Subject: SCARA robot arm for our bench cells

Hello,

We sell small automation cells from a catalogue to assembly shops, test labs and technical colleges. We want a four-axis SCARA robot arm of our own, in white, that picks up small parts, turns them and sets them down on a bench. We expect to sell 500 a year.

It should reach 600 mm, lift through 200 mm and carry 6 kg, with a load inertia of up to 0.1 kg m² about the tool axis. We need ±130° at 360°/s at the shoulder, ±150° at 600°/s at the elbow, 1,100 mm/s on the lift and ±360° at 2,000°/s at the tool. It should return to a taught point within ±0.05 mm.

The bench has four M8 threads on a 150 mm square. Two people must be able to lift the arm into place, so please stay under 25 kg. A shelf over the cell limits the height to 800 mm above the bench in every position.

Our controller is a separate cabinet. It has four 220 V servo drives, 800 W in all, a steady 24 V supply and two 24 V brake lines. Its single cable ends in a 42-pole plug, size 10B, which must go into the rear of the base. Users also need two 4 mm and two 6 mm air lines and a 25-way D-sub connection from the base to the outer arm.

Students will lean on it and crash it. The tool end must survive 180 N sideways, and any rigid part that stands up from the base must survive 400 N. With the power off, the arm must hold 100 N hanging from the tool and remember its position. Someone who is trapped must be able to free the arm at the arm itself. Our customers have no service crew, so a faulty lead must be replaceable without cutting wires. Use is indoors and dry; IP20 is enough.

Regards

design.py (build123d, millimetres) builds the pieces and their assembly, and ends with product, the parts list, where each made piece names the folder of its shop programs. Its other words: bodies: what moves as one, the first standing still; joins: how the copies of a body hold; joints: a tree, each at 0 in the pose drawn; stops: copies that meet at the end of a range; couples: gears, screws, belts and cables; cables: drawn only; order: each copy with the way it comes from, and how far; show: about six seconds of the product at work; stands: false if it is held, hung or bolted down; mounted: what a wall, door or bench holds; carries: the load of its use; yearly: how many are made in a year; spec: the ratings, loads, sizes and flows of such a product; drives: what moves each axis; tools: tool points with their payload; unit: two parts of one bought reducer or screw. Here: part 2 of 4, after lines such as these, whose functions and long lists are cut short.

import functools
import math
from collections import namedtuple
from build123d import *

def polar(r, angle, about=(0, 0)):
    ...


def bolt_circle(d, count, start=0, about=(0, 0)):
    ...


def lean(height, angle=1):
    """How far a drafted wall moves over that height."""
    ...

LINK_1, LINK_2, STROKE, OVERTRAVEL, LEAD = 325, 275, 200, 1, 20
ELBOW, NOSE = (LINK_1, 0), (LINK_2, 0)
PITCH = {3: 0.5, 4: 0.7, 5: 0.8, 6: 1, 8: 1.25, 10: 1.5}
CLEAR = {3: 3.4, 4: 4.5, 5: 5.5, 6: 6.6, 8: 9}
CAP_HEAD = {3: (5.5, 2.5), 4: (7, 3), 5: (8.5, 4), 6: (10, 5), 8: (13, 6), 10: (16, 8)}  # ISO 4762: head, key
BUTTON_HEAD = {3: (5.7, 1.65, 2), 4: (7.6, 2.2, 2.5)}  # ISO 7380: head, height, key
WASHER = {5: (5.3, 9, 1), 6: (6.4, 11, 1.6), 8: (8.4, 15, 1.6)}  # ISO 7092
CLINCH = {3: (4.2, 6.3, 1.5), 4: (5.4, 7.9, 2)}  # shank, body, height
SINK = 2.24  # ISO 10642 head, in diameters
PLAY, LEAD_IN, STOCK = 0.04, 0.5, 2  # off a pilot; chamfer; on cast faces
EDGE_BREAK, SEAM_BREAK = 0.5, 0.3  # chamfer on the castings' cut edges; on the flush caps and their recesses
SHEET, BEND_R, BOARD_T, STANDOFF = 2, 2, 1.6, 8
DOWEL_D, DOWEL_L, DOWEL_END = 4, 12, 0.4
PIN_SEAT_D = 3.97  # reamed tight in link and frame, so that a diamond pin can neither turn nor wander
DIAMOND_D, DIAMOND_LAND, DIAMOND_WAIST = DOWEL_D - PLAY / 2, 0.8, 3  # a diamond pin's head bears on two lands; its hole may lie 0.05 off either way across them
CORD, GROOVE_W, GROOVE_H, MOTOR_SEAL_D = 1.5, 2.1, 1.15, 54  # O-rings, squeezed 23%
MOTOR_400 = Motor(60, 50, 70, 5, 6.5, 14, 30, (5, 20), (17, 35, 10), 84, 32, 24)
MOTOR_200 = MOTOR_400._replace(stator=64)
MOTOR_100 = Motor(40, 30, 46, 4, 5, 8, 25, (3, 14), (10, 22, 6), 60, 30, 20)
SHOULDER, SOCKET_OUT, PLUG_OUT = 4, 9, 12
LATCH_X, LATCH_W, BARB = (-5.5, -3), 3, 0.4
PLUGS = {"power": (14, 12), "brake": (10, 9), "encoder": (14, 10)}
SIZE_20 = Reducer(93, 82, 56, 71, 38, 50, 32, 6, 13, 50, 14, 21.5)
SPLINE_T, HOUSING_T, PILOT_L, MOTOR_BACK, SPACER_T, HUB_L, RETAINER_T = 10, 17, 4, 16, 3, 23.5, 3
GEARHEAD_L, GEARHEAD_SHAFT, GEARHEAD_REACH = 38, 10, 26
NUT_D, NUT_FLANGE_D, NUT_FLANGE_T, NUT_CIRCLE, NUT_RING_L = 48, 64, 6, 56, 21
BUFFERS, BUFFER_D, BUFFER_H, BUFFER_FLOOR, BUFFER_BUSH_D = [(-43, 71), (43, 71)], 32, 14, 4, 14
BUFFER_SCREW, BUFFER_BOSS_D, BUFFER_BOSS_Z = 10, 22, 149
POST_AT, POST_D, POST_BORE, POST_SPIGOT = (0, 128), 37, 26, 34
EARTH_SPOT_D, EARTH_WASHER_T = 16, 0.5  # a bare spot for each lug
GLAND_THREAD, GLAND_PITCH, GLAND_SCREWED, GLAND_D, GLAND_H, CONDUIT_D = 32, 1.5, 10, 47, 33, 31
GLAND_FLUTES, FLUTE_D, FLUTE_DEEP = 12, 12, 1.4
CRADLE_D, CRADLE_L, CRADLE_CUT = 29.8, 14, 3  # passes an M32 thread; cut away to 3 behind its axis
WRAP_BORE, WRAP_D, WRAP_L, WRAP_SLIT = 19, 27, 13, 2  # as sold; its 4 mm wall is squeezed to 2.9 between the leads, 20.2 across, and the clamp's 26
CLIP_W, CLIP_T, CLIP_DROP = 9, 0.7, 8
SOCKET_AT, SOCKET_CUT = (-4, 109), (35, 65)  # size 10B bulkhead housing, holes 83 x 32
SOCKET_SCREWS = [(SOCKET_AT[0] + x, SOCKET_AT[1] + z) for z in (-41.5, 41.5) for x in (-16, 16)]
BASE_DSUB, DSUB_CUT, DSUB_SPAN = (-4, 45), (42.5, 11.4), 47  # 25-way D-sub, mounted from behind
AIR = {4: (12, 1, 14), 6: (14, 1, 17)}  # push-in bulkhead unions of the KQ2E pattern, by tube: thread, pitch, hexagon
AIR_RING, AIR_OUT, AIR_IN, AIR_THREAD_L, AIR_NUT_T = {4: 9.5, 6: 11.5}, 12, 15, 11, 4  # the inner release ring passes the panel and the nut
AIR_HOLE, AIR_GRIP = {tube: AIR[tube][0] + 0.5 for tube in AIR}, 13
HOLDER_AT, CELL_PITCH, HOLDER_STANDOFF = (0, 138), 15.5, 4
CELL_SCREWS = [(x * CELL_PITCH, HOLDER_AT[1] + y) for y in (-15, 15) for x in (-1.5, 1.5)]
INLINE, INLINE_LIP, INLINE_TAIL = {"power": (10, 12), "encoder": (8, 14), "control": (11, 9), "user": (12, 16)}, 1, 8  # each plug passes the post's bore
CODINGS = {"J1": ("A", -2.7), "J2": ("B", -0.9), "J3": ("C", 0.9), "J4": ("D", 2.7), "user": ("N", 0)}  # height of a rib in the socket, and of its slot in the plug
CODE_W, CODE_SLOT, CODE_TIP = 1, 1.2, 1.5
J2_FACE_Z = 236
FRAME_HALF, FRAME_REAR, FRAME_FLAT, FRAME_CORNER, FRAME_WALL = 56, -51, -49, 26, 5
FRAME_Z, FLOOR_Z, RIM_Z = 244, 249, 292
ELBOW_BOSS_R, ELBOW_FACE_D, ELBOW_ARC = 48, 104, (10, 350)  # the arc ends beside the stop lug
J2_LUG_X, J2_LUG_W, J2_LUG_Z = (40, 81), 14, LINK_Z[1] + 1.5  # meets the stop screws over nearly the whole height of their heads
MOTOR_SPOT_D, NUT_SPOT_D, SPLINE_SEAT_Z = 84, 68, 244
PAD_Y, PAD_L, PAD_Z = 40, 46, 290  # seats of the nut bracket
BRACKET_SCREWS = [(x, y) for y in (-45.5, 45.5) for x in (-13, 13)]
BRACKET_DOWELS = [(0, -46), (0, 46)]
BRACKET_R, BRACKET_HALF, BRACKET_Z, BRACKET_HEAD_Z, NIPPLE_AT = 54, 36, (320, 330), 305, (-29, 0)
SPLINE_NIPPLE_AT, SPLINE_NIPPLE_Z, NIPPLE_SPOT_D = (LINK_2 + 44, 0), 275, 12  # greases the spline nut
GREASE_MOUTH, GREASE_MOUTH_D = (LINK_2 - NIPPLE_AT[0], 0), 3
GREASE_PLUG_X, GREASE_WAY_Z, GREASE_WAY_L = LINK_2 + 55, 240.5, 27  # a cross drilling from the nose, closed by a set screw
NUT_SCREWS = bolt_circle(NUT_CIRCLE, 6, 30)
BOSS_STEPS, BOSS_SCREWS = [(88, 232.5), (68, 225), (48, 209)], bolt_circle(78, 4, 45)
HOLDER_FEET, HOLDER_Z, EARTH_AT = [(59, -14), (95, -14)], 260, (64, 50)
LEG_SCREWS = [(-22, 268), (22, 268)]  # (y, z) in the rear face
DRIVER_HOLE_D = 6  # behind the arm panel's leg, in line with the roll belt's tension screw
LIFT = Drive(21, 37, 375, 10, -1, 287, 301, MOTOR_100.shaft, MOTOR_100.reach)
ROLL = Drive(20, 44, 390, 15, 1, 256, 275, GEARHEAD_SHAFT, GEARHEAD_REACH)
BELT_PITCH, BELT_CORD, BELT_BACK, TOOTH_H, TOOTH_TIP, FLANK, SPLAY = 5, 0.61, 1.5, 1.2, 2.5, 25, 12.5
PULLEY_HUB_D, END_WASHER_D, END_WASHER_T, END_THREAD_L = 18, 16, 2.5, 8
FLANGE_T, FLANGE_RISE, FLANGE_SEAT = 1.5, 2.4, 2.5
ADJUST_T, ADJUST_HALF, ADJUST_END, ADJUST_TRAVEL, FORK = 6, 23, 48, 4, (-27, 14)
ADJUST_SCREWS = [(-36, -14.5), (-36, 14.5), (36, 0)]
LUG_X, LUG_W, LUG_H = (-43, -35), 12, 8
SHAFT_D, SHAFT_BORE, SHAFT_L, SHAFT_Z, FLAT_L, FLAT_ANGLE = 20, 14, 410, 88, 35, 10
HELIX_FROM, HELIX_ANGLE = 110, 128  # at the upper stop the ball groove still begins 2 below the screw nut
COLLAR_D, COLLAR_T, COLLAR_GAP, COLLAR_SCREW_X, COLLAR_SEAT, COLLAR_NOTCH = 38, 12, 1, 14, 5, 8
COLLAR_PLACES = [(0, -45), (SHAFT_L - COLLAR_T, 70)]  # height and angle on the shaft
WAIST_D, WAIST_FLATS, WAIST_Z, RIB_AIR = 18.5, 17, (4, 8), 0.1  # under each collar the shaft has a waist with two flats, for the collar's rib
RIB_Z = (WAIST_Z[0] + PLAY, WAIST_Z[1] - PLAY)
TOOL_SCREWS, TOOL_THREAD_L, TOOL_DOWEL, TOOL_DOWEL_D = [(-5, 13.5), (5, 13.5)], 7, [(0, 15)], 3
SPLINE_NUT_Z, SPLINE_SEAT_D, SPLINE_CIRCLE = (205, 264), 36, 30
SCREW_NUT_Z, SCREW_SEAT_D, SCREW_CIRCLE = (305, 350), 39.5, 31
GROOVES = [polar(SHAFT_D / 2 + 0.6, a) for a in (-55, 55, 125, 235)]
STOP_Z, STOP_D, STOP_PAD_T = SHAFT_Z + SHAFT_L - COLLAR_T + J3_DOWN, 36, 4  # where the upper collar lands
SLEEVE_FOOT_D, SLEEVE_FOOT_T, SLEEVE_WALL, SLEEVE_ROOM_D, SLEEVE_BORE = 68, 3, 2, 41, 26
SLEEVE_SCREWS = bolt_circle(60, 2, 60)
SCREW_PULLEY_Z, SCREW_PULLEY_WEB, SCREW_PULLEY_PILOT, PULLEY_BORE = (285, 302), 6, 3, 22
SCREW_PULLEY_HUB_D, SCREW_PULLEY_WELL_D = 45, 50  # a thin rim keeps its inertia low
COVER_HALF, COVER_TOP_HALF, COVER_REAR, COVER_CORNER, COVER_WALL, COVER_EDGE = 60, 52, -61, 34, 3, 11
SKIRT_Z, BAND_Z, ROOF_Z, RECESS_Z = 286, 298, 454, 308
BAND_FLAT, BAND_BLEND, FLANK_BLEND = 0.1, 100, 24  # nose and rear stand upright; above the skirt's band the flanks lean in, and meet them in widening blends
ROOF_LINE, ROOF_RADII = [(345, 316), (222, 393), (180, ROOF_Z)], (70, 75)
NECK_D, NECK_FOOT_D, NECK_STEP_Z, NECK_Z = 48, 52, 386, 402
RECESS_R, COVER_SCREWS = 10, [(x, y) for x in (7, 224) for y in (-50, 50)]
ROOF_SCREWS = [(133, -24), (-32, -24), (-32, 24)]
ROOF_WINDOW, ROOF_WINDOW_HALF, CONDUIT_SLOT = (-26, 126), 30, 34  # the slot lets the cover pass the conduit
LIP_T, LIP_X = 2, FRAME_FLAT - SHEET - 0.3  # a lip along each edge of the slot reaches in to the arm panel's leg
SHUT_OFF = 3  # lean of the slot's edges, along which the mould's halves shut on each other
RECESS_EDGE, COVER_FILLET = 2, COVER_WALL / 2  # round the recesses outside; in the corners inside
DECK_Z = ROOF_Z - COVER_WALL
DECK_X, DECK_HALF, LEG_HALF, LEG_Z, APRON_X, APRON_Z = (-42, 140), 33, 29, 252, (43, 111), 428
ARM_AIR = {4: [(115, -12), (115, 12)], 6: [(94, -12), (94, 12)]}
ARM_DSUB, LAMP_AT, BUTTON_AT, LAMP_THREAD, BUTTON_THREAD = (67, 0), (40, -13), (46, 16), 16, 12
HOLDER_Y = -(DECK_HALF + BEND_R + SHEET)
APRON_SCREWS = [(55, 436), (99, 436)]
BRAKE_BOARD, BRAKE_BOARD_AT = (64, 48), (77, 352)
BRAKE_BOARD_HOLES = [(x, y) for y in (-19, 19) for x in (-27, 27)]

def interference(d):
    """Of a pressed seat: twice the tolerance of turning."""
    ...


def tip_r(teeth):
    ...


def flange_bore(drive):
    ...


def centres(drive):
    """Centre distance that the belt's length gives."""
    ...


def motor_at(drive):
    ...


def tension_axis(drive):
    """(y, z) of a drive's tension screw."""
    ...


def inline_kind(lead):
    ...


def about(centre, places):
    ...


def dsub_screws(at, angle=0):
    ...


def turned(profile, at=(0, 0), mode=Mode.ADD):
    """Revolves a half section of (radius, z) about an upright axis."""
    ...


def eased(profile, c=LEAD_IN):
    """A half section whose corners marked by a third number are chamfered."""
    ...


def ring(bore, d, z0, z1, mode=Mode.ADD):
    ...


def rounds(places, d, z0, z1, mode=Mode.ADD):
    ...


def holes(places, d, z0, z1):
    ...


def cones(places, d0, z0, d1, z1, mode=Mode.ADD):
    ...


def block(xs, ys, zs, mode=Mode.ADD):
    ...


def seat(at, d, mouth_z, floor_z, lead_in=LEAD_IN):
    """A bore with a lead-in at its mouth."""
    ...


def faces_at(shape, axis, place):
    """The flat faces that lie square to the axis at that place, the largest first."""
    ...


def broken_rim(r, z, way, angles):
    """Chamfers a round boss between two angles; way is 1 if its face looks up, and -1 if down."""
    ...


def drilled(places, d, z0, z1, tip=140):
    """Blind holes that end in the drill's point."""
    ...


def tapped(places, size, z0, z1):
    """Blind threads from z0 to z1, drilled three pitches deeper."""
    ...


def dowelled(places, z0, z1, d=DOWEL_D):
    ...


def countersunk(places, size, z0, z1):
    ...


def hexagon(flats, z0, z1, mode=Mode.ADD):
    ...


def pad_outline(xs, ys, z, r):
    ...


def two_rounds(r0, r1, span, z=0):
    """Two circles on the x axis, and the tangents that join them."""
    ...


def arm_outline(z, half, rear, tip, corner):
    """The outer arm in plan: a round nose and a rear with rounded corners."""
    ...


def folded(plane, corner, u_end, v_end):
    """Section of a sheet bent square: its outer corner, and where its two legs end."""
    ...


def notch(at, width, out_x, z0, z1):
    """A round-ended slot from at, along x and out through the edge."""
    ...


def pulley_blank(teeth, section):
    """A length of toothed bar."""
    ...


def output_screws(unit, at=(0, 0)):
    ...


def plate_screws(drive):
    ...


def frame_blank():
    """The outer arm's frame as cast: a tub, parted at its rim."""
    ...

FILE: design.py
def make_arm_frame():
    motor_z, post_z = J2_FACE_Z + MOTOR_BACK, RECESS_Z - COVER_WALL
    with BuildPart() as frame:
        add(frame_blank())
        # rear flat, tip of the stop lug, and the faces of both bosses
        block((FRAME_FLAT, 400), (-70, 70), (J2_LUG_Z, 400), Mode.INTERSECT)
        holes([(0, 0)], ELBOW_FACE_D, J2_LUG_Z, J2_FACE_Z)
        block((LINK_2 / 2, 400), (-70, 70), (J2_LUG_Z, J2_FACE_Z), Mode.SUBTRACT)
        # their edges are broken
        nose, lug = faces_at(frame, Axis.Z, J2_FACE_Z)[0], faces_at(frame, Axis.Z, J2_LUG_Z)[0]
        chamfer([*nose.edges(), *lug.edges(), faces_at(frame, Axis.X, FRAME_FLAT).edges().sort_by(Axis.Z)[0]], EDGE_BREAK)
        broken_rim(ELBOW_BOSS_R, J2_FACE_Z, -1, ELBOW_ARC)
        # elbow: seats of the motor, the reducer and their O-rings
        holes([(0, 0)], MOTOR_SPOT_D, motor_z, RIM_Z)
        seat((0, 0), MOTOR_200.pilot, motor_z, J2_FACE_Z)
        ring(MOTOR_SEAL_D, MOTOR_SEAL_D + 2 * GROOVE_W, motor_z - GROOVE_H, motor_z, Mode.SUBTRACT)
        holes([(0, 0)], SIZE_20.pilot, J2_FACE_Z, J2_FACE_Z + PILOT_L)
        holes([(0, 0)], SIZE_20.pilot + 2 * GROOVE_W, J2_FACE_Z, J2_FACE_Z + GROOVE_H)
        holes(bolt_circle(SIZE_20.circle, 8, 22.5) + bolt_circle(MOTOR_200.circle, 4, 45), 5, J2_FACE_Z, motor_z + STOCK)
        # nose: seats of the spline nut, the boss and the nut bracket
        holes([NOSE], NUT_SPOT_D, SPLINE_SEAT_Z, RIM_Z)
        seat(NOSE, NUT_D, SPLINE_SEAT_Z, J2_FACE_Z)
        holes(about(NOSE, NUT_SCREWS), 4, J2_FACE_Z, SPLINE_SEAT_Z)
        tapped(about(NOSE, BOSS_SCREWS), 3, J2_FACE_Z, J2_FACE_Z + 8)
        block((LINK_2 - BRACKET_HALF - 2, LINK_2 + BRACKET_HALF + 2), (-70, 70), (PAD_Z, RIM_Z), Mode.SUBTRACT)
        tapped(about(NOSE, BRACKET_SCREWS), 5, PAD_Z, PAD_Z - 12)
        dowelled(about(NOSE, BRACKET_DOWELS), PAD_Z, PAD_Z - DOWEL_L / 2, PIN_SEAT_D)
        # grease way: down from the nipple, across under the floor, up into the spline nut's flange
        holes([SPLINE_NIPPLE_AT], NIPPLE_SPOT_D, SPLINE_NIPPLE_Z, RIM_Z)
        holes([SPLINE_NIPPLE_AT], 5, SPLINE_NIPPLE_Z, SPLINE_NIPPLE_Z - 7)
        drilled([SPLINE_NIPPLE_AT], 5 - PITCH[5], SPLINE_NIPPLE_Z, GREASE_WAY_Z)
        drilled([GREASE_MOUTH], GREASE_MOUTH_D, SPLINE_SEAT_Z, GREASE_WAY_Z)
        with Locations(Plane.YZ.offset(GREASE_PLUG_X)):
            drilled([(0, GREASE_WAY_Z)], 4 - PITCH[4], 1, -GREASE_WAY_L, tip=118)
            holes([(0, GREASE_WAY_Z)], 4, 1, -7)
        # seats of the adjusting plates, each with a slotted lug for its tension screw
        for drive in (LIFT, ROLL):
            (x, y), z = motor_at(drive), drive.plate_z
            with BuildSketch(Plane.XY.offset(z)):
                with Locations((x - 36, y)):
                    Rectangle(24, 2 * ADJUST_HALF + 2)
                with Locations((x + sum(LUG_X) / 2, y)):
                    Rectangle(LUG_X[1] - LUG_X[0], LUG_W, mode=Mode.SUBTRACT)
            extrude(amount=40, mode=Mode.SUBTRACT)
            block((x - 48, x - 24), (y - LUG_W, y + LUG_W), (z + LUG_H, z + 20), Mode.SUBTRACT)
            block((x - 48, x - 24), (y - 2.25, y + 2.25), (z + 0.5, z + 20), Mode.SUBTRACT)
            with BuildSketch(Plane((x + LUG_X[0] - 5, y, z - 1), x_dir=(0, 1, 0))):
                SlotCenterToCenter(LUG_W, 10)
            extrude(amount=1, mode=Mode.SUBTRACT)
            holes(plate_screws(drive)[2:], 16, z, z + 2 * STOCK)
            tapped(plate_screws(drive), 6, z, z - 14)
        holes(COVER_SCREWS + [EARTH_AT], 16, post_z, post_z + 2 * STOCK)
        tapped(COVER_SCREWS + [EARTH_AT], 4, post_z, post_z - 9)
        holes(HOLDER_FEET, 16, HOLDER_Z, HOLDER_Z + 2 * STOCK)
        tapped(HOLDER_FEET, 4, HOLDER_Z, HOLDER_Z - 9.5)
        with Locations(Plane.YZ.offset(FRAME_FLAT)):
            holes(LEG_SCREWS, 4, 0, 10)
            holes([tension_axis(ROLL)], DRIVER_HOLE_D, 0, FRAME_WALL)
    return frame.part


def recess_outline(z, at, r):
    """A screw recess of the cover in plan: round at the back, flaring toward the side."""
    flare, side = 12, math.copysign(1, at[1])
    a, b = polar(r, flare)
    with BuildSketch(Plane((at[0], at[1] + side, z), x_dir=(side, 0, 0), z_dir=(0, 0, 1))) as plan:
        with BuildLine():
            ThreePointArc((-a, -b), (0, -r), (a, -b))
            Polyline((a, -b), (a + lean(20, flare), 20 - b), (-a - lean(20, flare), 20 - b), (-a, -b))
        make_face()
    return plan.sketch


@functools.cache
def cover_form(inset):
    """The cover's outside, or with an inset the room under it."""
    neck_root, low, high, sunk = 330, SKIRT_Z - inset, ROOF_Z + 2, inset - lean(inset)
    flank = [(COVER_HALF - sunk + lean(1), low - 1), (COVER_HALF - inset - lean(BAND_Z - SKIRT_Z), BAND_Z), (COVER_TOP_HALF - inset, high + 1)]
    with BuildPart() as form:
        extrude(arm_outline(low, COVER_HALF + BAND_FLAT - sunk, COVER_REAR + sunk, LINK_2 + COVER_HALF - sunk, COVER_CORNER - sunk), high - low, taper=1)
        with BuildSketch(Plane.YZ) as front_view:
            Polygon(*flank, *[(-y, z) for y, z in flank[::-1]], align=None)
            fillet(front_view.vertices().group_by(Axis.Y)[1], BAND_BLEND - inset)
        extrude(amount=2 * LINK_2, both=True, mode=Mode.INTERSECT)
        fillet([edge for edge in form.edges(Select.NEW) if edge.bounding_box().size.Z > 1], FLANK_BLEND - inset)
        with BuildSketch(Plane.XZ) as side_view:
            Polygon((ROOF_LINE[0][0], FRAME_Z), *ROOF_LINE, (2 * COVER_REAR, ROOF_Z), (2 * COVER_REAR, FRAME_Z), align=None)
            for corner, r in zip(ROOF_LINE[1:], ROOF_RADII):
                fillet(side_view.vertices().sort_by_distance((*corner, 0))[0], r)
            if inset:
                offset(amount=-inset)
        extrude(amount=2 * COVER_HALF, both=True, mode=Mode.INTERSECT)
        roof = [edge for face in form.faces() if face.normal_at().Z > 0.3 for edge in face.edges()]
        fillet([edge for edge in roof if roof.count(edge) == 1], COVER_EDGE - inset)
        r, foot, step = NECK_D / 2 - inset, NECK_FOOT_D / 2 - inset, NECK_STEP_Z - inset
        turned([(0, neck_root), (foot + lean(step - neck_root), neck_root), (foot, step), (r + lean(NECK_Z - step), step), (r, NECK_Z + inset), (0, NECK_Z + inset)], NOSE)
        fillet([edge for edge in form.edges(Select.NEW) if edge.geom_type != GeomType.LINE and edge.center().Z < step - 1], 3 + inset)
        for at in COVER_SCREWS:
            with BuildPart(mode=Mode.SUBTRACT) as recess:
                extrude(recess_outline(high, at, RECESS_R + inset + lean(ROOF_Z - RECESS_Z)), RECESS_Z - inset - high, taper=1)
                fillet(recess.edges().group_by(Axis.Z)[0], 1 + inset)
            fillet(form.edges(Select.NEW), COVER_FILLET if inset else RECESS_EDGE)
    return form.part


def back_wedge(half, past, front_lean):
    """A wedge down the back that widens toward the roof; at the skirt it has that half width, and reaches so far past the lips' edge."""
    front, ends = LIP_X - lean(ROOF_Z - SKIRT_Z) + past, []
    for rise in (-2 * COVER_WALL, ROOF_Z + 1 - SKIRT_Z):
        side = half + lean(rise, SHUT_OFF)
        ends.append(pad_outline((2 * COVER_REAR, front + lean(rise, front_lean)), (-side, side), SKIRT_Z + rise, COVER_FILLET))
    with BuildPart() as wedge:
        loft(ends, ruled=True)
    return wedge.part


def cover_slot():
    return back_wedge(CONDUIT_SLOT / 2, LIP_T, SHUT_OFF)


@functools.cache
def cover_openings():
    """The window over the arm panel, its way out to the back, and the screw holes."""
    with BuildPart() as openings:
        extrude(pad_outline(ROOF_WINDOW, (-ROOF_WINDOW_HALF, ROOF_WINDOW_HALF), DECK_Z - 12, 6), 20, taper=1)
        extrude(pad_outline((COVER_REAR, 0), (-CONDUIT_SLOT / 2, CONDUIT_SLOT / 2), DECK_Z - 2, 2), 10, taper=1)
        cones(COVER_SCREWS, CLEAR[4] + 0.8, RECESS_Z - COVER_WALL - 1, CLEAR[4] + 0.5, RECESS_Z + 1)
        cones(ROOF_SCREWS, CLEAR[4] + 0.8, DECK_Z - 1, CLEAR[4] + 0.5, ROOF_Z + 1)
    return openings.part


def make_cover():
    with BuildPart() as room:
        add(cover_form(COVER_WALL))
        fillet(faces_at(room, Axis.Z, NECK_STEP_Z - COVER_WALL)[0].outer_wire().edges(), COVER_FILLET)
        add(back_wedge(CONDUIT_SLOT / 2 + LIP_T, 0, 1), mode=Mode.SUBTRACT)
        fillet([edge for edge in room.edges(Select.NEW) if edge.center().Z > SKIRT_Z], LIP_T / 2)
    with BuildPart() as cover:
        add(cover_form(0))
        for hollow in (room.part, cover_slot(), cover_openings()):
            add(hollow, mode=Mode.SUBTRACT)
    return cover.part


def nose_boss_section():
    (flange, z1), (step, z2), (tip, z3) = BOSS_STEPS
    bore, floor = SPLINE_SEAT_D / 2 + 0.5, SPLINE_SEAT_Z + NUT_FLANGE_T - NUT_RING_L - 0.5
    return eased([(bore, z3), (tip / 2, z3, 2), (tip / 2, z2), (step / 2, z2, 2), (step / 2, z1), (flange / 2, z1, 1), (flange / 2, J2_FACE_Z), (NUT_D / 2, J2_FACE_Z, 1), (NUT_D / 2, floor), (bore, floor)])


def make_nose_boss():
    with BuildPart() as boss:
        turned(nose_boss_section())
        countersunk(BOSS_SCREWS, 3, BOSS_STEPS[0][1], J2_FACE_Z)
    return boss.part


def bracket_outline():
    with BuildSketch(Plane.XY.offset(PAD_Z)) as plan:
        Circle(BRACKET_R)
        Rectangle(2 * BRACKET_HALF, 3 * BRACKET_R, mode=Mode.INTERSECT)
        fillet(plan.vertices(), 8)
    return plan.sketch


def make_nut_bracket():
    """Bridges the two nut pulleys and carries the ball screw nut"""
    under, top = BRACKET_Z
    with BuildPart() as bracket:
        extrude(bracket_outline(), top - PAD_Z)
        block((-BRACKET_R, BRACKET_R), (1 - PAD_Y, PAD_Y - 1), (PAD_Z, under), Mode.SUBTRACT)
        seat((0, 0), NUT_D, under, top)
        holes(NUT_SCREWS, 4, under, top)
        holes([NIPPLE_AT], 5, under, top)
        holes(SLEEVE_SCREWS, 3, under, top)
        holes(BRACKET_SCREWS, CLEAR[5], PAD_Z, top)
        holes(BRACKET_SCREWS, 10, BRACKET_HEAD_Z, top)
        dowelled(BRACKET_DOWELS, PAD_Z, PAD_Z + DOWEL_L / 2 + 1)
    return bracket.part


def adjusting_outline():
    with BuildSketch() as plan:
        side = [(-ADJUST_END, ADJUST_HALF), (ADJUST_HALF, ADJUST_HALF), (ADJUST_END, 9)]
        Polygon(*[(x, -y) for x, y in side], *side[::-1], align=None)
        with Locations((FORK[0], 0)):
            Rectangle(ADJUST_END, FORK[1], align=(Align.MAX, Align.CENTER), mode=Mode.SUBTRACT)
        fillet(plan.vertices(), 3)
        with Locations(*ADJUST_SCREWS):
            SlotCenterToCenter(ADJUST_TRAVEL, CLEAR[6], mode=Mode.SUBTRACT)
    return plan.sketch


def adjusting_plate(hole):
    """A small motor's slotted plate; the screw in its fork draws it back to tension the belt"""
    with BuildPart() as plate:
        extrude(adjusting_outline(), ADJUST_T)
        seat((0, 0), MOTOR_100.pilot, ADJUST_T, 0)
        holes(bolt_circle(MOTOR_100.circle, 4, 45), hole, 0, ADJUST_T)
        with Locations(Plane.YZ):
            holes([(0, ADJUST_T / 2)], 4, FORK[0], 0)
    return plate.part


def make_lift_plate():
    return adjusting_plate(4)


def make_roll_plate():
    return adjusting_plate(CLEAR[4])


def motor_pulley_section(drive):
    """The hub bears on the shaft's shoulder, and runs past the shaft's end so that the end washer clamps it."""
    r, step, width, bore = tip_r(drive.teeth) + 1, (flange_bore(drive) + interference(flange_bore(drive))) / 2, drive.width + 2, drive.bore / 2
    face, hub = drive.plate_z + ADJUST_T - (drive.belt_z - 1), PULLEY_HUB_D / 2
    low, top = face - drive.reach - 0.5, face - SHOULDER
    foot = [(bore, low), (hub, low, 1), (hub, -FLANGE_T)] if low < -FLANGE_T else [(bore, -FLANGE_T)]
    return eased([*foot, (step, -FLANGE_T, 1), (step, 0), (r, 0), (r, width), (step, width), (step, width + FLANGE_T, 1), (hub, width + FLANGE_T), (hub, top, 1), (bore, top, 1)], 0.3)


def pulley_ends(drive):
    heights = [z for _, z in motor_pulley_section(drive)]
    return min(heights), max(heights)


def keyway_to(bore, key):
    return bore / 2 + 0.4 * key + 0.2  # DIN 6885


def motor_pulley(drive):
    """Keyed, with a set screw opposite the key"""
    key, width = MOTOR_100.key[0], drive.width + 2
    with BuildPart() as pulley:
        pulley_blank(drive.teeth, motor_pulley_section(drive))
        block((0, keyway_to(drive.bore, key)), (-key / 2, key / 2), pulley_ends(drive), Mode.SUBTRACT)
        with Locations(Plane.YZ):
            holes([(0, width / 2)], 3, -2 * tip_r(drive.teeth), 0)
    return pulley.part


def make_lift_pulley():
    return motor_pulley(LIFT)


def make_roll_pulley():
    return motor_pulley(ROLL)


def pulley_washer_section():
    hole, sink = CLEAR[3] / 2, SINK * 3 / 2
    return eased([(hole, 0), (END_WASHER_D / 2, 0), (END_WASHER_D / 2, END_WASHER_T, 1), (sink, END_WASHER_T), (hole, END_WASHER_T - sink + hole)])


def make_pulley_washer():
    """Holds a motor pulley up against its shaft's shoulder"""
    with BuildPart() as washer:
        turned(pulley_washer_section())
    return washer.part


def pulley_flange_section(drive):
    bore, r = flange_bore(drive) / 2, round(tip_r(drive.teeth) + FLANGE_RISE)
    return [(bore, 0), (r - 2, 0), (r, 0.5), (r, FLANGE_T), (bore, FLANGE_T)]


def pulley_flange(drive):
    """Keeps the belt on the motor pulley"""
    with BuildPart() as flange:
        turned(pulley_flange_section(drive))
    return flange.part


def make_lift_flange():
    return pulley_flange(LIFT)


def make_roll_flange():
    return pulley_flange(ROLL)


def spline_pulley_section():
    r, low, top, face = tip_r(ROLL.nut_teeth) + 1, ROLL.belt_z - 1, ROLL.belt_z + ROLL.width + 1, SPLINE_NUT_Z[1]
    return eased([(SPLINE_SEAT_D / 2, low, 1), (r, low), (r, top), (PULLEY_BORE / 2, top, 1), (PULLEY_BORE / 2, face), (SPLINE_SEAT_D / 2, face)])


def make_spline_pulley():
    """On the spline nut's seat"""
    with BuildPart() as pulley:
        pulley_blank(ROLL.nut_teeth, spline_pulley_section())
        holes(bolt_circle(SPLINE_CIRCLE, 4, 45), CLEAR[4], SPLINE_NUT_Z[1], ROLL.plate_z)
    return pulley.part


def screw_pulley_section():
    r, (low, high), face, pilot = tip_r(LIFT.nut_teeth) + 1, SCREW_PULLEY_Z, SCREW_NUT_Z[0], SCREW_SEAT_D / 2
    top, web, hub, well = face + SCREW_PULLEY_PILOT, face - SCREW_PULLEY_WEB, SCREW_PULLEY_HUB_D / 2, SCREW_PULLEY_WELL_D / 2
    return eased([(well, low, 1), (r, low), (r, high), (hub, high), (hub, top, 1), (pilot, top, 1), (pilot, face), (PULLEY_BORE / 2, face), (PULLEY_BORE / 2, web), (well, web)])


def make_screw_pulley():
    """Under the ball screw nut"""
    with BuildPart() as pulley:
        pulley_blank(LIFT.nut_teeth, screw_pulley_section())
        holes(bolt_circle(SCREW_CIRCLE, 4, 45), CLEAR[4], SCREW_PULLEY_Z[0], SCREW_NUT_Z[0])
    return pulley.part


def stop_sleeve_section():
    foot, ledge, nut, top = BRACKET_Z[1], BRACKET_Z[0] + NUT_RING_L - NUT_FLANGE_T + 0.5, SCREW_NUT_Z[1], STOP_Z - STOP_PAD_T
    pilot, room, bore, flange = NUT_D / 2, SLEEVE_ROOM_D / 2, SLEEVE_BORE / 2, foot + SLEEVE_FOOT_T
    return eased([(pilot, foot, 1), (SLEEVE_FOOT_D / 2, foot, 1), (SLEEVE_FOOT_D / 2, flange, 1), (pilot + SLEEVE_WALL, flange), (pilot + SLEEVE_WALL, ledge + 1.5),
                  (room + SLEEVE_WALL, ledge + 4), (room + SLEEVE_WALL, nut + 4), (STOP_D / 2, nut + 9), (STOP_D / 2, top, 1),
                  (bore, top, 1), (bore, nut + 8), (room, nut + 1), (room, ledge), (pilot, ledge)])


def make_stop_sleeve():
    """Stands on the nut bracket, clear of the turning nut; it ends the down stroke and keeps the grease off the cover"""
    with BuildPart() as sleeve:
        turned(stop_sleeve_section())
        holes(SLEEVE_SCREWS, CLEAR[3], BRACKET_Z[1], BRACKET_Z[1] + SLEEVE_FOOT_T)
        notch(NIPPLE_AT, NIPPLE_SPOT_D, -SLEEVE_FOOT_D, BRACKET_Z[1], SCREW_NUT_Z[1])
    return sleeve.part


def deck_cutouts():
    with BuildSketch() as cuts:
        with Locations(ARM_DSUB):
            RectangleRounded(*DSUB_CUT, 2, rotation=90)
            SlotCenterToCenter(DSUB_SPAN, 3.2, rotation=90)
        for places, d in (([(0, 0)], GLAND_THREAD + 0.4), ([LAMP_AT], LAMP_THREAD + 0.3), ([BUTTON_AT], BUTTON_THREAD + 0.3), (ROOF_SCREWS, CLINCH[4][0]),
                          *((ARM_AIR[tube], AIR_HOLE[tube]) for tube in AIR)):
            with Locations(*places):
                Circle(d / 2)
    return cuts.sketch


def make_arm_panel():
    """The deck in the cover's window, with a leg down the back of the arm and an apron along each side."""
    with BuildPart() as panel:
        extrude(pad_outline(DECK_X, (-DECK_HALF, DECK_HALF), DECK_Z, 3), -SHEET)
        extrude(folded(Plane.XZ, (FRAME_FLAT - SHEET, DECK_Z), DECK_X[0] + 1, LEG_Z), LEG_HALF, both=True)
        for side in (-1, 1):
            extrude(folded(Plane.YZ.offset(sum(APRON_X) / 2), (side * HOLDER_Y, DECK_Z), 0, APRON_Z), (APRON_X[1] - APRON_X[0]) / 2, both=True)
        extrude(Plane.XY.offset(DECK_Z) * deck_cutouts(), -SHEET, mode=Mode.SUBTRACT)
        with Locations(Plane.YZ.offset(FRAME_FLAT)):
            holes(LEG_SCREWS, 5, -SHEET, 0)
        with Locations(Plane.XZ.offset(-HOLDER_Y)):
            holes(APRON_SCREWS, CLINCH[4][0], -SHEET, 0)
    return panel.part


def holder_cutouts():
    with BuildSketch() as cuts:
        for places, d in ((APRON_SCREWS, 5), (about(BRAKE_BOARD_AT, BRAKE_BOARD_HOLES), CLINCH[3][0])):
            with Locations(*places):
                Circle(d / 2)
        with Locations((BRAKE_BOARD_AT[0], 297)):
            RectangleRounded(40, 44, 8)
    return cuts.sketch


HOLDER_TOE, HOLDER_TOP_Z = -5, 444


def make_wiring_holder():
    """Props the arm panel, and carries the brake board"""
    with BuildPart() as holder:
        extrude(folded(Plane.YZ.offset(sum(APRON_X) / 2), (HOLDER_Y - SHEET, HOLDER_Z), HOLDER_TOE, HOLDER_TOP_Z), (APRON_X[1] - APRON_X[0]) / 2, both=True)
        extrude(Plane.XZ.offset(-HOLDER_Y) * holder_cutouts(), SHEET, mode=Mode.SUBTRACT)
        holes(HOLDER_FEET, 5, HOLDER_Z, HOLDER_Z + SHEET)
    return holder.part


def waist_outline(z, air=0):
    with BuildSketch(Plane.XY.offset(z)) as waist:
        Circle(WAIST_D / 2 + air)
        Rectangle(SHAFT_D, WAIST_FLATS + air, mode=Mode.INTERSECT)
    return waist.sketch


def make_collar_half():
    """Two of these, drawn together by two screws, stop the shaft at each end; the lower pair carries the tool.

    The rib in the bore lies in the shaft's waist, so that no blow can shift or turn the collar.
    """
    with BuildPart() as half:
        turned(eased([(0, 0), (COLLAR_D / 2, 0, 1), (COLLAR_D / 2, COLLAR_T, 1), (0, COLLAR_T)]))
        extrude(waist_outline(0, RIB_AIR), COLLAR_T, mode=Mode.SUBTRACT)
        seat((0, 0), SHAFT_D, 0, RIB_Z[0])
        seat((0, 0), SHAFT_D, COLLAR_T, RIB_Z[1])
        block((-COLLAR_D, COLLAR_D), (COLLAR_GAP / 2, COLLAR_D), (0, COLLAR_T), Mode.INTERSECT)
        tapped(TOOL_SCREWS, 4, 0, TOOL_THREAD_L)
        seat(TOOL_DOWEL[0], TOOL_DOWEL_D, 0, COLLAR_T)
        with Locations(Plane.XZ):
            holes([(COLLAR_SCREW_X, COLLAR_T / 2)], CLEAR[4], -COLLAR_D, 0)
            holes([(COLLAR_SCREW_X, COLLAR_T / 2)], COLLAR_NOTCH, -COLLAR_D, -COLLAR_SEAT)
            block((COLLAR_SCREW_X, COLLAR_D), ((COLLAR_T - COLLAR_NOTCH) / 2, (COLLAR_T + COLLAR_NOTCH) / 2), (-COLLAR_D, -COLLAR_SEAT), Mode.SUBTRACT)
            holes([(-COLLAR_SCREW_X, COLLAR_T / 2)], 4, -COLLAR_D, 0)
    return half.part


# ================================================================ Bought: AC servo motors
# The flange face is z = 0, the shaft points to +z and the sockets to +x.
def motor_body(m, z0, z1):
    """A length of the square frame, its corners hollowed for the flange screws."""
    with BuildSketch(Plane.XY.offset(z0)) as plan:
        Rectangle(m.side, m.side)
        with PolarLocations(m.circle / 2 + 5, 4, 45):
            SlotCenterToCenter(10, CAP_HEAD[m.screw][0] + 1.5, mode=Mode.SUBTRACT)
    extrude(plan.sketch, z1 - z0)


def motor_flange(m, z0, z1, hole):
    with BuildSketch(Plane.XY.offset(z0)) as plan:
        Rectangle(m.side, m.side)
        Circle(m.circle / 2 + m.screw, mode=Mode.INTERSECT)
        with PolarLocations(m.circle / 2, 4, 45):
            Circle(hole / 2, mode=Mode.SUBTRACT)
    extrude(plan.sketch, z1 - z0)


def socket_z(m, kind):
    return {"power": 14 - m.stator, "brake": -m.stator - m.brake / 2, "encoder": -m.stator - m.brake - 8}[kind]


def plug_nose(size, plane):
    """One corner is cut off as the key."""
    with BuildSketch(plane) as nose:
        Rectangle(*(v - 3 for v in size))
        chamfer(nose.vertices().sort_by_distance((9, 9, 0))[0], 2)
    return nose.sketch


def plug_room(size, mouth=0, z=0):
    """A socket's hollow, with a pocket for the plug's latch."""
    nose = plug_nose(size, Plane((mouth, 0, z), x_dir=(0, 1, 0), z_dir=(1, 0, 0)))
    extrude(nose, -7, mode=Mode.SUBTRACT)
    block([mouth + x for x in LATCH_X], (-LATCH_W / 2 - 0.2, LATCH_W / 2 + 0.2), (z, nose.bounding_box().min.Z - 1.5 * BARB), Mode.SUBTRACT)


def motor_socket(m, kind):
    (w, h), z, mouth = PLUGS[kind], socket_z(m, kind), m.side / 2 + SOCKET_OUT
    block((m.side / 2 - 1, mouth), (-w / 2, w / 2), (z - h / 2, z + h / 2))
    plug_room((w, h), mouth, z)


def coding(lead, width, mode=Mode.ADD):
    """The rib or slot that lets a harness plug into its own socket only; the control lead has a housing of its own."""
    if lead != "control":
        (w, _), (_, z) = INLINE[inline_kind(lead)], CODINGS[lead.split()[0]]
        block((-7, 0), (-w / 2, -CODE_TIP), (z - width / 2, z + width / 2), mode)


def make_plug(size):
    (w, h), nose, (tip, heel) = size, plug_nose(size, Plane.YZ), LATCH_X
    under = nose.bounding_box().min.Z
    with BuildPart() as plug:
        block((0, PLUG_OUT), (-w / 2, w / 2), (-h / 2, h / 2))
        chamfer(plug.edges().group_by(Axis.X)[-1], 1.5)
        extrude(nose, -6.5)
        with BuildSketch(Plane.XZ):
            Polygon((tip, under), (heel, under - BARB), (heel, 0), (tip, 0), align=None)
        extrude(amount=LATCH_W / 2, both=True)
    return plug.part


def make_inline_plug(lead):
    with BuildPart() as plug:
        add(make_plug(INLINE[inline_kind(lead)]))
        coding(lead, CODE_SLOT, Mode.SUBTRACT)
    return plug.part


def make_inline_socket(lead):
    """Snaps into a cut-out of the plug bracket: a lip in front of the sheet, two barbs behind it."""
    (w, h), back = INLINE[inline_kind(lead)], -INLINE_LIP - SHEET
    with BuildPart() as socket:
        with BuildSketch(Plane.XZ):
            side = [(0, h / 2), (back, h / 2), (back, h / 2 + BARB), (back - 3, h / 2), (back - INLINE_TAIL, h / 2)]
            Polygon(*side, *[(x, -z) for x, z in side[::-1]], align=None)
        extrude(amount=w / 2, both=True)
        block((-INLINE_LIP, 0), (-w / 2 - INLINE_LIP, w / 2 + INLINE_LIP), (-h / 2 - INLINE_LIP, h / 2 + INLINE_LIP))
        plug_room((w, h))
        coding(lead, CODE_W)
    return socket.part


def key_seat(d, end, key):
    w, length = key
    with BuildSketch(Plane((d / 2 - 0.6 * w, 0, end - 2 - length / 2), x_dir=(0, 0, 1), z_dir=(1, 0, 0))) as slot:
        SlotOverall(length, w)
    return slot.sketch


def make_key(d, end, key):
    with BuildPart() as feather:
        extrude(key_seat(d, end, key), key[0])
    return feather.part


def make_stator(m):
    with BuildPart() as stator:
        motor_flange(m, -m.flange, 0, CLEAR[m.screw])
        motor_body(m, -m.stator, -m.flange)
        turned(eased([(0, 0), ((m.pilot - PLAY) / 2, 0), ((m.pilot - PLAY) / 2, 2.5, 1), (0, 2.5)]))
        holes([(0, 0)], m.bearing[0] + 1, -2, 3)
        holes([(0, 0)], m.bearing[1], -m.stator, -2)
        motor_socket(m, "power")
    return stator.part


def end_thread(m):
    """Size and depth of the thread in the shaft's end."""
    return (5, 12) if m.shaft > 10 else (3, END_THREAD_L)


def make_rotor(m):
    """Shaft, magnets, brake disc and code disc."""
    journal, outside, wide = m.bearing
    disc, code = -m.stator - 6, -m.stator - m.brake - 8
    with BuildPart() as rotor:
        turned(eased([(0, code), (journal / 2, code), (journal / 2, SHOULDER), ((m.shaft - PLAY / 2) / 2, SHOULDER), ((m.shaft - PLAY / 2) / 2, m.reach, 1), (0, m.reach)]))
        rounds([(0, 0)], outside - 1, wide + 4 - m.stator, -wide - 6)
        rounds([(0, 0)], 0.7 * m.side, disc, disc + 3)
        rounds([(0, 0)], 0.6 * m.side, code, code + 1.5)
        extrude(key_seat(m.shaft, m.reach, m.key), m.key[0], mode=Mode.SUBTRACT)
        size, depth = end_thread(m)
        holes([(0, 0)], size, m.reach - depth, m.reach)
    return rotor.part


def make_motor_bearing(m):
    bore, outside, wide = m.bearing
    with BuildPart() as bearing:
        ring(bore, outside, 0, wide)
        for z in (0, wide - 0.4):
            ring(bore + 4, outside - 4, z, z + 0.4, Mode.SUBTRACT)
    return bearing.part


def make_brake(m):
    with BuildPart() as brake:
        motor_body(m, -m.stator - m.brake, -m.stator)
        holes([(0, 0)], m.bearing[0] + 2, -m.stator - m.brake, -m.stator)
        holes([(0, 0)], 0.7 * m.side + 2, -m.stator - 6.2, -m.stator - 2.8)
        motor_socket(m, "brake")
    return brake.part


def make_encoder(m):
    top = -m.stator - m.brake
    with BuildPart() as encoder:
        motor_body(m, top - m.encoder, top)
        holes([(0, 0)], 0.6 * m.side + 4, top - 12, top)
        motor_socket(m, "encoder")
    return encoder.part


# ================================================================ Bought: strain wave reducers and gearhead
# The housing's mounting face is z = 0 and the output faces +z.
def make_circular_spline(u, start):
    with BuildPart() as spline:
        turned(eased([(u.cup / 2 + 0.1, 0.5 - PILOT_L), ((u.pilot - PLAY) / 2, 0.5 - PILOT_L, 1), ((u.pilot - PLAY) / 2, 0), (u.flange / 2, 0, 1), (u.flange / 2, SPLINE_T), (u.cup / 2 + 0.1, SPLINE_T)]))
        holes(bolt_circle(u.circle, 8, start), CLEAR[5], 0, SPLINE_T)
    return spline.part


def raceway(u, mode=Mode.ADD):
    r, z = u.output / 2 + 0.25, u.length - 9.5
    turned([(r - 2.5, z), (r, z - 2.5), (r + 2.5, z), (r, z + 2.5)], mode=mode)

def make_bearing_ring(u, start):
    """Outer ring of the crossed roller bearing."""
    top, race, under = u.length - 3, u.output / 2 + 0.5, u.length - u.out_thick
    with BuildPart() as outer:
        turned(eased([(u.cup / 2 + 2, SPLINE_T), (u.flange / 2, SPLINE_T), (u.flange / 2, HOUSING_T, 1), (u.body / 2, HOUSING_T), (u.body / 2, top, 1), (race + 4, top), (race + 4, top - 3),
                      (race, top - 3), (race, under), (u.cup / 2 + 2, under)]))
        raceway(u, Mode.SUBTRACT)
        holes(bolt_circle(u.circle, 8, start), CLEAR[5], SPLINE_T, HOUSING_T)
    return outer.part


def make_crossed_rollers(u):
    with BuildPart() as rollers:
        raceway(u)  # the row of rollers as one ring
    return rollers.part


def make_lip_seal(u):
    r, top = u.output / 2, u.length - 3
    with BuildPart() as seal:
        turned([(r, top - 2), (r + 1.5, top - 1), (r + 3.5, top - 1), (r + 3.5, top - 3), (r + 4.5, top - 3), (r + 4.5, top), (r + 1, top), (r, top - 1.2)])
    return seal.part


def make_output_flange(u):
    under = u.length - u.out_thick
    with BuildPart() as flange:
        turned(eased([(u.bore / 2, under), ((u.output - PLAY) / 2, under), ((u.output - PLAY) / 2, u.length, 1), (u.bore / 2, u.length, 1)]))
        raceway(u, Mode.SUBTRACT)
        holes(output_screws(u), u.out_screw, under, u.length)
        holes([(u.dowel, 0)], DOWEL_D, u.length - DOWEL_L / 2 - 0.5, u.length)
    return flange.part


def make_flexspline(u):
    r, top = u.cup / 2, u.length - u.out_thick
    with BuildPart() as cup:
        turned([(r - 1, 0), (r, 0), (r, SPLINE_T), (r - 0.4, SPLINE_T + 1), (r - 0.4, top - 0.6), (r - 10, top - 0.6), (r - 10, top), (0, top), (0, top - 2), (r - 10, top - 2),
                (r - 10, top - 1.2), (r - 1, top - 1.2)])
    return cup.part


def make_flexible_bearing(u):
    with BuildPart() as bearing:
        ring(0.72 * u.cup, u.cup - 2, 1, SPLINE_T - 1)
        for z in (1, SPLINE_T - 2):
            ring(0.72 * u.cup + 3, u.cup - 5, z, z + 1, Mode.SUBTRACT)
    return bearing.part


HUB_Z = SHOULDER + SPACER_T - MOTOR_BACK


def make_wave_generator(u):
    shaft, key = MOTOR_400.shaft, MOTOR_400.key[0]
    with BuildPart() as cam:
        ring(shaft, 26, HUB_Z, HUB_Z + HUB_L)
        ring(shaft, 0.72 * u.cup, 1, SPLINE_T - 1)
        block((0, keyway_to(shaft, key)), (-key / 2, key / 2), (HUB_Z, HUB_Z + HUB_L), Mode.SUBTRACT)
    return cam.part


def make_gearhead_case():
    m = MOTOR_100
    with BuildPart() as case:
        motor_flange(m, -m.flange, 0, 4)
        motor_flange(m, -GEARHEAD_L, 8 - GEARHEAD_L, 4)
        rounds([(0, 0)], m.side - 1, 8 - GEARHEAD_L, -m.flange)
        turned(eased([(0, 0), ((m.pilot - PLAY) / 2, 0), ((m.pilot - PLAY) / 2, 2.5, 1), (0, 2.5)]))
        holes([(0, 0)], m.pilot, -GEARHEAD_L, -6)
        holes([(0, 0)], 12.06, -6, 3)
    return case.part


def make_gearhead_sun():
    m, key = MOTOR_100, MOTOR_100.key[0]
    with BuildPart() as sun:
        ring(m.shaft, 14, SHOULDER - GEARHEAD_L, m.reach - GEARHEAD_L)
        block((0, keyway_to(m.shaft, key)), (-key / 2, key / 2), (-GEARHEAD_L, 0), Mode.SUBTRACT)
    return sun.part


def make_gearhead_carrier():
    r = (GEARHEAD_SHAFT - PLAY / 2) / 2
    with BuildPart() as carrier:
        turned(eased([(0, -12.8), (7.2, -12.8), (7.2, -24), (14.8, -24), (14.8, -6.1), (6, -6.1), (6, SHOULDER), (r, SHOULDER), (r, GEARHEAD_REACH, 1), (0, GEARHEAD_REACH)]))
        extrude(key_seat(GEARHEAD_SHAFT, GEARHEAD_REACH, MOTOR_100.key), MOTOR_100.key[0], mode=Mode.SUBTRACT)
        holes([(0, 0)], 3, GEARHEAD_REACH - END_THREAD_L, GEARHEAD_REACH)
    return carrier.part


# ================================================================ Bought: ball screw spline and belts
def make_shaft():
    """Hollow and hardened, with four spline grooves, a helix that runs out at the top, a waist for each collar and a flat at the tool end."""
    r, ball = (SHAFT_D - PLAY / 2) / 2, 1.7
    with BuildPart() as groove:
        with BuildLine():
            turn = Helix(LEAD, LEAD, r + 0.5)
        with BuildSketch(Plane.XZ):
            with Locations((r + 0.5, 0)):
                Circle(ball)
        sweep(path=turn, is_frenet=True)
    with BuildPart() as waist:
        rounds([(0, 0)], SHAFT_D + 2, *WAIST_Z)
        extrude(waist_outline(0), COLLAR_T, mode=Mode.SUBTRACT)
    with BuildPart() as shaft:
        turned(eased([(SHAFT_BORE / 2, 0, 1), (r, 0, 0.6), (r, SHAFT_L), (SHAFT_BORE / 2, SHAFT_L, 1)]))
        for z in range(HELIX_FROM, SHAFT_L + LEAD, LEAD):
            with Locations(Location((0, 0, z), (0, 0, HELIX_ANGLE))):
                add(groove.part, mode=Mode.SUBTRACT)
        holes(GROOVES, 2.4, 0, SHAFT_L)
        block((r - 1, r + 1), (-r, r), (0, FLAT_L), Mode.SUBTRACT)
        with Locations(*[Location((0, 0, z), (0, 0, turn)) for z, turn in COLLAR_PLACES]):
            add(waist.part, mode=Mode.SUBTRACT)
    return shaft.part


def make_nut_bearing(sleeve_d):
    """Flanged outer ring of a rotary nut's angular contact bearing"""
    with BuildPart() as outer:
        turned(eased([(sleeve_d / 2 + 0.03, NUT_FLANGE_T - NUT_RING_L), ((NUT_D - PLAY) / 2, NUT_FLANGE_T - NUT_RING_L, 1), ((NUT_D - PLAY) / 2, 0), (NUT_FLANGE_D / 2, 0),
                      (NUT_FLANGE_D / 2, NUT_FLANGE_T, 1), (sleeve_d / 2 + 0.03, NUT_FLANGE_T)]))
        ball_rows(sleeve_d, 0, 1, 1.55, Mode.SUBTRACT)
        holes(NUT_SCREWS, CLEAR[4], 0, NUT_FLANGE_T)
        holes([NIPPLE_AT], 2, 0, NUT_FLANGE_T / 2)  # mouth of the grease way
    return outer.part


def ball_rows(d, flange_z, way, r, mode=Mode.ADD):
    with Locations(*[(0, 0, flange_z + way * z) for z in (1, -10)]):
        Torus(d / 2, r, mode=mode)


def make_nut_sleeve(d, circle, seat_z, tail_z, flange_z, splined=False):
    """The turning part of a rotary nut, with its pulley seat."""
    way = math.copysign(1, seat_z - tail_z)
    with BuildPart() as sleeve:
        turned(eased([(SHAFT_D / 2 + 0.02, tail_z, 1), ((d - PLAY) / 2, tail_z, 1), ((d - PLAY) / 2, seat_z, 1), (SHAFT_D / 2 + 0.02, seat_z, 1)]))
        ball_rows(d, flange_z, way, 1.5)
        holes(bolt_circle(circle, 4, 45), 4, seat_z, seat_z - way * 9)
        if splined:  # each row of balls as one rod
            with Locations(Rot(0, 0, FLAT_ANGLE)):
                rounds(GROOVES, 2.38, tail_z + 4, seat_z - 4)
    return sleeve.part


def make_belt(drive):
    """From the nut's axis along +x; the teeth that lie in the pulleys' gaps are left off"""
    big, small, span = tip_r(drive.nut_teeth), tip_r(drive.teeth), centres(drive)
    slant = math.degrees(math.acos((big - small) / span))
    with BuildPart() as belt:
        with BuildSketch():
            add(two_rounds(big + BELT_BACK, small + BELT_BACK, span))
            add(two_rounds(big, small, span), mode=Mode.SUBTRACT)
            for side in (-1, 1):
                with Locations(*[Location(polar(s, side * (slant - 90), polar(big + 0.2, side * slant)), side * slant + 90) for s in range(13, int(span) - 10, BELT_PITCH)]):
                    Trapezoid(TOOTH_TIP + 2 * lean(TOOTH_H + 0.2, FLANK), TOOTH_H + 0.2, 90 - FLANK, align=(Align.CENTER, Align.MIN))
        extrude(amount=drive.width)
    return belt.part


# ================================================================ Bought: fittings and electrics
def make_gland():
    """Swivel fitting for the corrugated conduit, M32 x 1.5."""
    with BuildPart() as gland:
        rounds([(0, 0)], GLAND_D, 8, GLAND_H)
        fillet(gland.edges().sort_by(Axis.Z)[-1], 5)
        holes(bolt_circle(GLAND_D + FLUTE_D - 2 * FLUTE_DEEP, GLAND_FLUTES), FLUTE_D, 8, GLAND_H)
        hexagon(41, 0, 6)
        rounds([(0, 0)], 39, 6, 8)
        rounds([(0, 0)], GLAND_THREAD, -GLAND_SCREWED, 0)
        holes([(0, 0)], POST_BORE, -GLAND_SCREWED, GLAND_H)
        holes([(0, 0)], CONDUIT_D + 1, GLAND_SCREWED, GLAND_H)
    return gland.part


def make_harness_sleeve():
    """Spreads the clip's pressure over the leads, and leaves the air tubes open; drawn before it is squeezed"""
    with BuildPart() as sleeve:
        ring(WRAP_BORE, WRAP_D, -WRAP_L / 2, WRAP_L / 2)
        block((-WRAP_D, 0), (-WRAP_SLIT / 2, WRAP_SLIT / 2), (-WRAP_L, WRAP_L), Mode.SUBTRACT)
    return sleeve.part


def make_harness_clamp():
    """DIN 3017 worm-drive clip, drawn tight round cradle and sleeve; its screw faces +y"""
    r, worm = CRADLE_D / 2, [(-CRADLE_D / 2 - 5, 0)]
    edge = (-CRADLE_CUT, math.sqrt(r**2 - CRADLE_CUT**2))
    leaves = polar(POST_BORE / 2, math.degrees(math.acos(-CRADLE_CUT / r) - math.acos(POST_BORE / CRADLE_D)))
    with BuildSketch() as held:
        with BuildLine():
            back = ThreePointArc(edge, (-r, 0), (edge[0], -edge[1]))
            front = ThreePointArc(leaves, (POST_BORE / 2, 0), (leaves[0], -leaves[1]))
            Line(back @ 0, front @ 0)
            Line(back @ 1, front @ 1)
        make_face()
    with BuildPart() as clip:
        with BuildSketch():
            add(held.sketch)
            offset(amount=CLIP_T)
        extrude(amount=CLIP_W / 2, both=True)
        block((worm[0][0], 2 - r), (-7, 7), (-CLIP_W / 2 - 1, CLIP_W / 2 + 1))
        with Locations(Plane.XZ):
            rounds(worm, 9, -7, 7)
            rounds(worm, 5, -9, 9)
        with BuildSketch(Plane.XZ.offset(-9)):
            with Locations(*worm):
                RegularPolygon(3.5, 6, major_radius=False)
        extrude(amount=-5)
        extrude(held.sketch, CLIP_W, both=True, mode=Mode.SUBTRACT)
    return clip.part


def make_nut(thread, flats, height):
    with BuildPart() as nut:
        hexagon(flats, 0, height)
        holes([(0, 0)], thread, 0, height)
    return nut.part


def make_air_fitting(tube):
    """Push-in bulkhead union, with a collet and a release ring at each end."""
    (thread, _, flats), neck, rim = AIR[tube], tube / 2 + 1.25, AIR_RING[tube] / 2
    with BuildPart() as fitting:
        for end, body in ((AIR_OUT, AIR_OUT - 4), (-AIR_IN, -AIR_THREAD_L)):
            under = end - math.copysign(1.5, end)
            turned(eased([(0, 0), (thread / 2, 0), (thread / 2, body, 1), (neck, body), (neck, under), (rim, under), (rim, end), (0, end)]))
        hexagon(flats, 0, 5)
        holes([(0, 0)], tube - 1.5, -AIR_IN, AIR_OUT)
        holes([(0, 0)], tube + 0.1, AIR_OUT - AIR_GRIP, AIR_OUT)
        holes([(0, 0)], tube + 0.1, -AIR_IN, AIR_GRIP - AIR_IN)
    return fitting.part


def make_lamp():
    with BuildPart() as lamp:
        rounds([(0, 0)], 22, 0, 14)
        fillet(lamp.edges().sort_by(Axis.Z)[-1], 10)
        rounds([(0, 0)], LAMP_THREAD, -12, 0)
        rounds([(0, 0)], 12, -22, -12)
    return lamp.part


def make_button():
    with BuildPart() as button:
        rounds([(0, 0)], 13, 0, 10)
        fillet(button.edges().sort_by(Axis.Z)[-1], 1)
        rounds([(0, 0)], 17, 0, 3)
        rounds([(0, 0)], BUTTON_THREAD, -12, 0)
        rounds([(0, 0)], 10, -22, -12)
    return button.part


def make_dsub():
    """25-way socket; z = 0 is the face that lies against the back of the panel"""
    with BuildPart() as dsub:
        extrude(pad_outline((-26.5, 26.5), (-6.25, 6.25), 0, 1), -1)
        extrude(pad_outline((-19, 19), (-5, 5), -1, 2), -9)
        rounds(dsub_screws((0, 0)), 5.5, -6, -1)
        holes(dsub_screws((0, 0)), 3, -6, 0)
        with BuildSketch() as shell:
            Trapezoid(39, 8, 80)
            fillet(shell.vertices(), 2)
        extrude(amount=6)
        holes([(2.77 * (k - 6), -1.4) for k in range(13)] + [(2.77 * (k - 5.5), 1.4) for k in range(12)], 1.1, 2, 6)
    return dsub.part


def make_jack_screw():
    with BuildPart() as screw:
        hexagon(4.75, 0, 4)
        rounds([(0, 0)], 3, -7, 0)
        holes([(0, 0)], 2.4, 0.5, 4)
    return screw.part


SOCKET_IN, INSERT_Z, INSERT_SCREWS = 14, 26, [(x, y) for x in (-13.5, 13.5) for y in (-28.5, 28.5)]  # a size 10B insert has four M3 on 57 x 27


def make_main_socket():
    """Size 10B bulkhead housing with its insert and two locking levers"""
    with BuildPart() as socket:
        extrude(pad_outline((-21.5, 21.5), (-46.5, 46.5), 0, 4), 4)
        extrude(pad_outline((-21.5, 21.5), (-36.5, 36.5), 4, 4), 25)
        extrude(pad_outline((-18, 18), (-33, 33), 29, 2), -10, mode=Mode.SUBTRACT)
        extrude(pad_outline((-17, 17), (-32, 32), INSERT_Z, 2), -INSERT_Z - SOCKET_IN)
        rounds(INSERT_SCREWS, 5.5, INSERT_Z, INSERT_Z + 2)
        with Locations(*[(*p, INSERT_Z + 2) for p in INSERT_SCREWS]):
            Box(6, 0.8, 2, mode=Mode.SUBTRACT)
        holes(about((-SOCKET_AT[0], -SOCKET_AT[1]), SOCKET_SCREWS), CLEAR[4], 0, 4)
        holes([(5 * (i - 2.5), 7.5 * (j - 3)) for i in range(6) for j in range(7)], 2, INSERT_Z - 6, INSERT_Z)
        for end in (-1, 1):
            with BuildSketch(Plane.YZ.offset(22.5), Plane.YZ.offset(-25)) as lever:
                with BuildLine():
                    Polyline(*[(end * y, z) for y, z in ((13, 9), (30, 9), (52, 6), (55, 12), (32, 40), (16, 42), (13, 36), (22, 34), (24, 26), (13, 22))], close=True)
                make_face()
                fillet(lever.vertices(), 2)
            extrude(amount=2.5, dir=(1, 0, 0))
            block((-23, 23), (end * 47, end * 53), (8, 13))
            with Locations(Plane.YZ):
                rounds([(end * 19, 15)], 7, -26.5, 26.5)
    return socket.part


CELL_D, CELL_L = 14.5, 50.5


def make_cell_holder():
    """Four cells snap in between its contacts"""
    with BuildPart() as holder:
        extrude(pad_outline((-32, 32), (-28.5, 28.5), 0, 2), 13.5)
        with Locations(Plane.XZ):
            holes([(CELL_PITCH * (k - 1.5), 4 + CELL_D / 2) for k in range(4)], CELL_D, -CELL_L / 2, CELL_L / 2)
        screws = [(x, y - HOLDER_AT[1]) for x, y in CELL_SCREWS]
        holes(screws, CLEAR[3], 0, 6)
        holes(screws, 7, 2, 8)
    return holder.part


def make_cell():
    with BuildPart() as cell:
        rounds([(0, 0)], CELL_D, 0, CELL_L - 1)
        rounds([(0, 0)], 5, CELL_L - 1, CELL_L)
    return cell.part


def make_earth_lug():
    with BuildPart() as lug:
        ring(4.3, 8, 0, 1)
        block((3, 14), (-2, 2), (0, 1))
        block((8, 14), (-2, 2), (1, 4))
    return lug.part


def make_earth_washer():
    """Bites through the casting's oxide and locks the screw; drawn without its teeth"""
    with BuildPart() as disc:
        ring(4.3, 8, 0, EARTH_WASHER_T)
    return disc.part


def make_buffer():
    """Nearly 8 mm of solid urethane round the screw's head; stretched 3% over its bush, and kept on by the head"""
    bore, head = BUFFER_BUSH_D / 2 - 0.2, CAP_HEAD[BUFFER_SCREW][0] / 2 + 0.2
    with BuildPart() as buffer:
        turned(eased([(bore, 0), (BUFFER_D / 2, 0), (BUFFER_D / 2, BUFFER_H, 2), (head, BUFFER_H), (head, BUFFER_FLOOR), (bore, BUFFER_FLOOR)]))
    return buffer.part


def make_buffer_bush():
    """Lets the buffer's screw be tightened on steel"""
    with BuildPart() as bush:
        ring(BUFFER_SCREW + 0.5, BUFFER_BUSH_D, 0, BUFFER_FLOOR)
    return bush.part


def make_stop_pad():
    with BuildPart() as pad:
        ring(PULLEY_BORE, STOP_D, 0, STOP_PAD_T)
    return pad.part


def make_grease_nipple():
    with BuildPart() as nipple:
        turned([(0.75, -5), (2.5, -5), (2.5, 4), (2, 5), (3.2, 7), (3.2, 8), (2, 10), (0.75, 10)])
        hexagon(7, 0, 3.5)
    return nipple.part


# ================================================================ Bought: standard parts
def shank(size, length):
    turned(eased([(0, -length), (size / 2, -length, 1), (size / 2, 0), (0, 0)], min(0.12 * size, 0.6)))


@functools.cache
def cap_screw(size, length):
    head, key = CAP_HEAD[size]
    with BuildPart() as screw:
        shank(size, length)
        turned(eased([(0, 0), (head / 2, 0), (head / 2, size, 1), (0, size)], size / 10))
        hexagon(key, 0.45 * size, size, Mode.SUBTRACT)
    return screw.part


@functools.cache
def button_screw(size, length):
    head, height, key = BUTTON_HEAD[size]
    with BuildPart() as screw:
        shank(size, length)
        with BuildSketch(Plane.XZ):
            with BuildLine():
                Polyline((0.4 * size, height), (0, height), (0, 0), (head / 2, 0), (head / 2, 0.15 * height))
                RadiusArc((0.4 * size, height), (head / 2, 0.15 * height), size)
            make_face()
        revolve(axis=Axis.Z)
        hexagon(key, 0.4 * height, height, Mode.SUBTRACT)
    return screw.part


@functools.cache
def sunk_screw(size, length):
    with BuildPart() as screw:
        shank(size, length)
        cones([(0, 0)], SINK * size, 0, size, (1 - SINK) * size / 2)
        hexagon(BUTTON_HEAD[size][2], -0.44 * size, 0, Mode.SUBTRACT)
    return screw.part


@functools.cache
def set_screw(size, length):
    with BuildPart() as screw:
        shank(size, length)
        hexagon(size / 2, -size / 2, 0, Mode.SUBTRACT)
    return screw.part


@functools.cache
def washer(size):
    with BuildPart() as disc:
        ring(*WASHER[size][:2], 0, WASHER[size][2])
    return disc.part


@functools.cache
def clinch_nut(size):
    neck, body, height = CLINCH[size]
    with BuildPart() as nut:
        ring(size, body, 0, height)
        ring(size, neck, -0.9, 0)
    return nut.part


@functools.cache
def standoff(length=STANDOFF):
    with BuildPart() as pillar:
        ring(3, CLINCH[3][0], 0, length)
    return pillar.part


@functools.cache
def stud():
    with BuildPart() as pin:
        rounds([(0, 0)], 3, 0, 8)
    return pin.part


@functools.cache
def dowel():
    with BuildPart() as pin:
        turned(eased([(0, 0), (DOWEL_D / 2, 0, 1), (DOWEL_D / 2, DOWEL_L, 1), (0, DOWEL_L)], DOWEL_END))
    return pin.part


@functools.cache
def diamond_pin():
    """Its lower half is pressed in; the upper half locates along y only, and leaves room along x"""
    r, land, waist, half = DIAMOND_D / 2, DIAMOND_LAND / 2, DIAMOND_WAIST / 2, DOWEL_L / 2
    apex = math.sqrt(r**2 - land**2) * waist / (waist - land)
    with BuildPart() as pin:
        turned(eased([(0, half), (r, half), (r, DOWEL_L, 1), (0, DOWEL_L)], DOWEL_END))
        with BuildSketch():
            Polygon((waist, 0), (0, apex), (-waist, 0), (0, -apex), align=None)
        extrude(amount=DOWEL_L, mode=Mode.INTERSECT)
        turned(eased([(0, 0), (DOWEL_D / 2, 0, 1), (DOWEL_D / 2, half), (0, half)], DOWEL_END))
    return pin.part


def o_ring(bore):
    with BuildPart() as seal:
        Torus((bore + CORD) / 2, CORD / 2)
    return seal.part


# ================================================================ Places
FLIP, HANG = Rot(180, 0, 0), Rot(0, 180, 0)
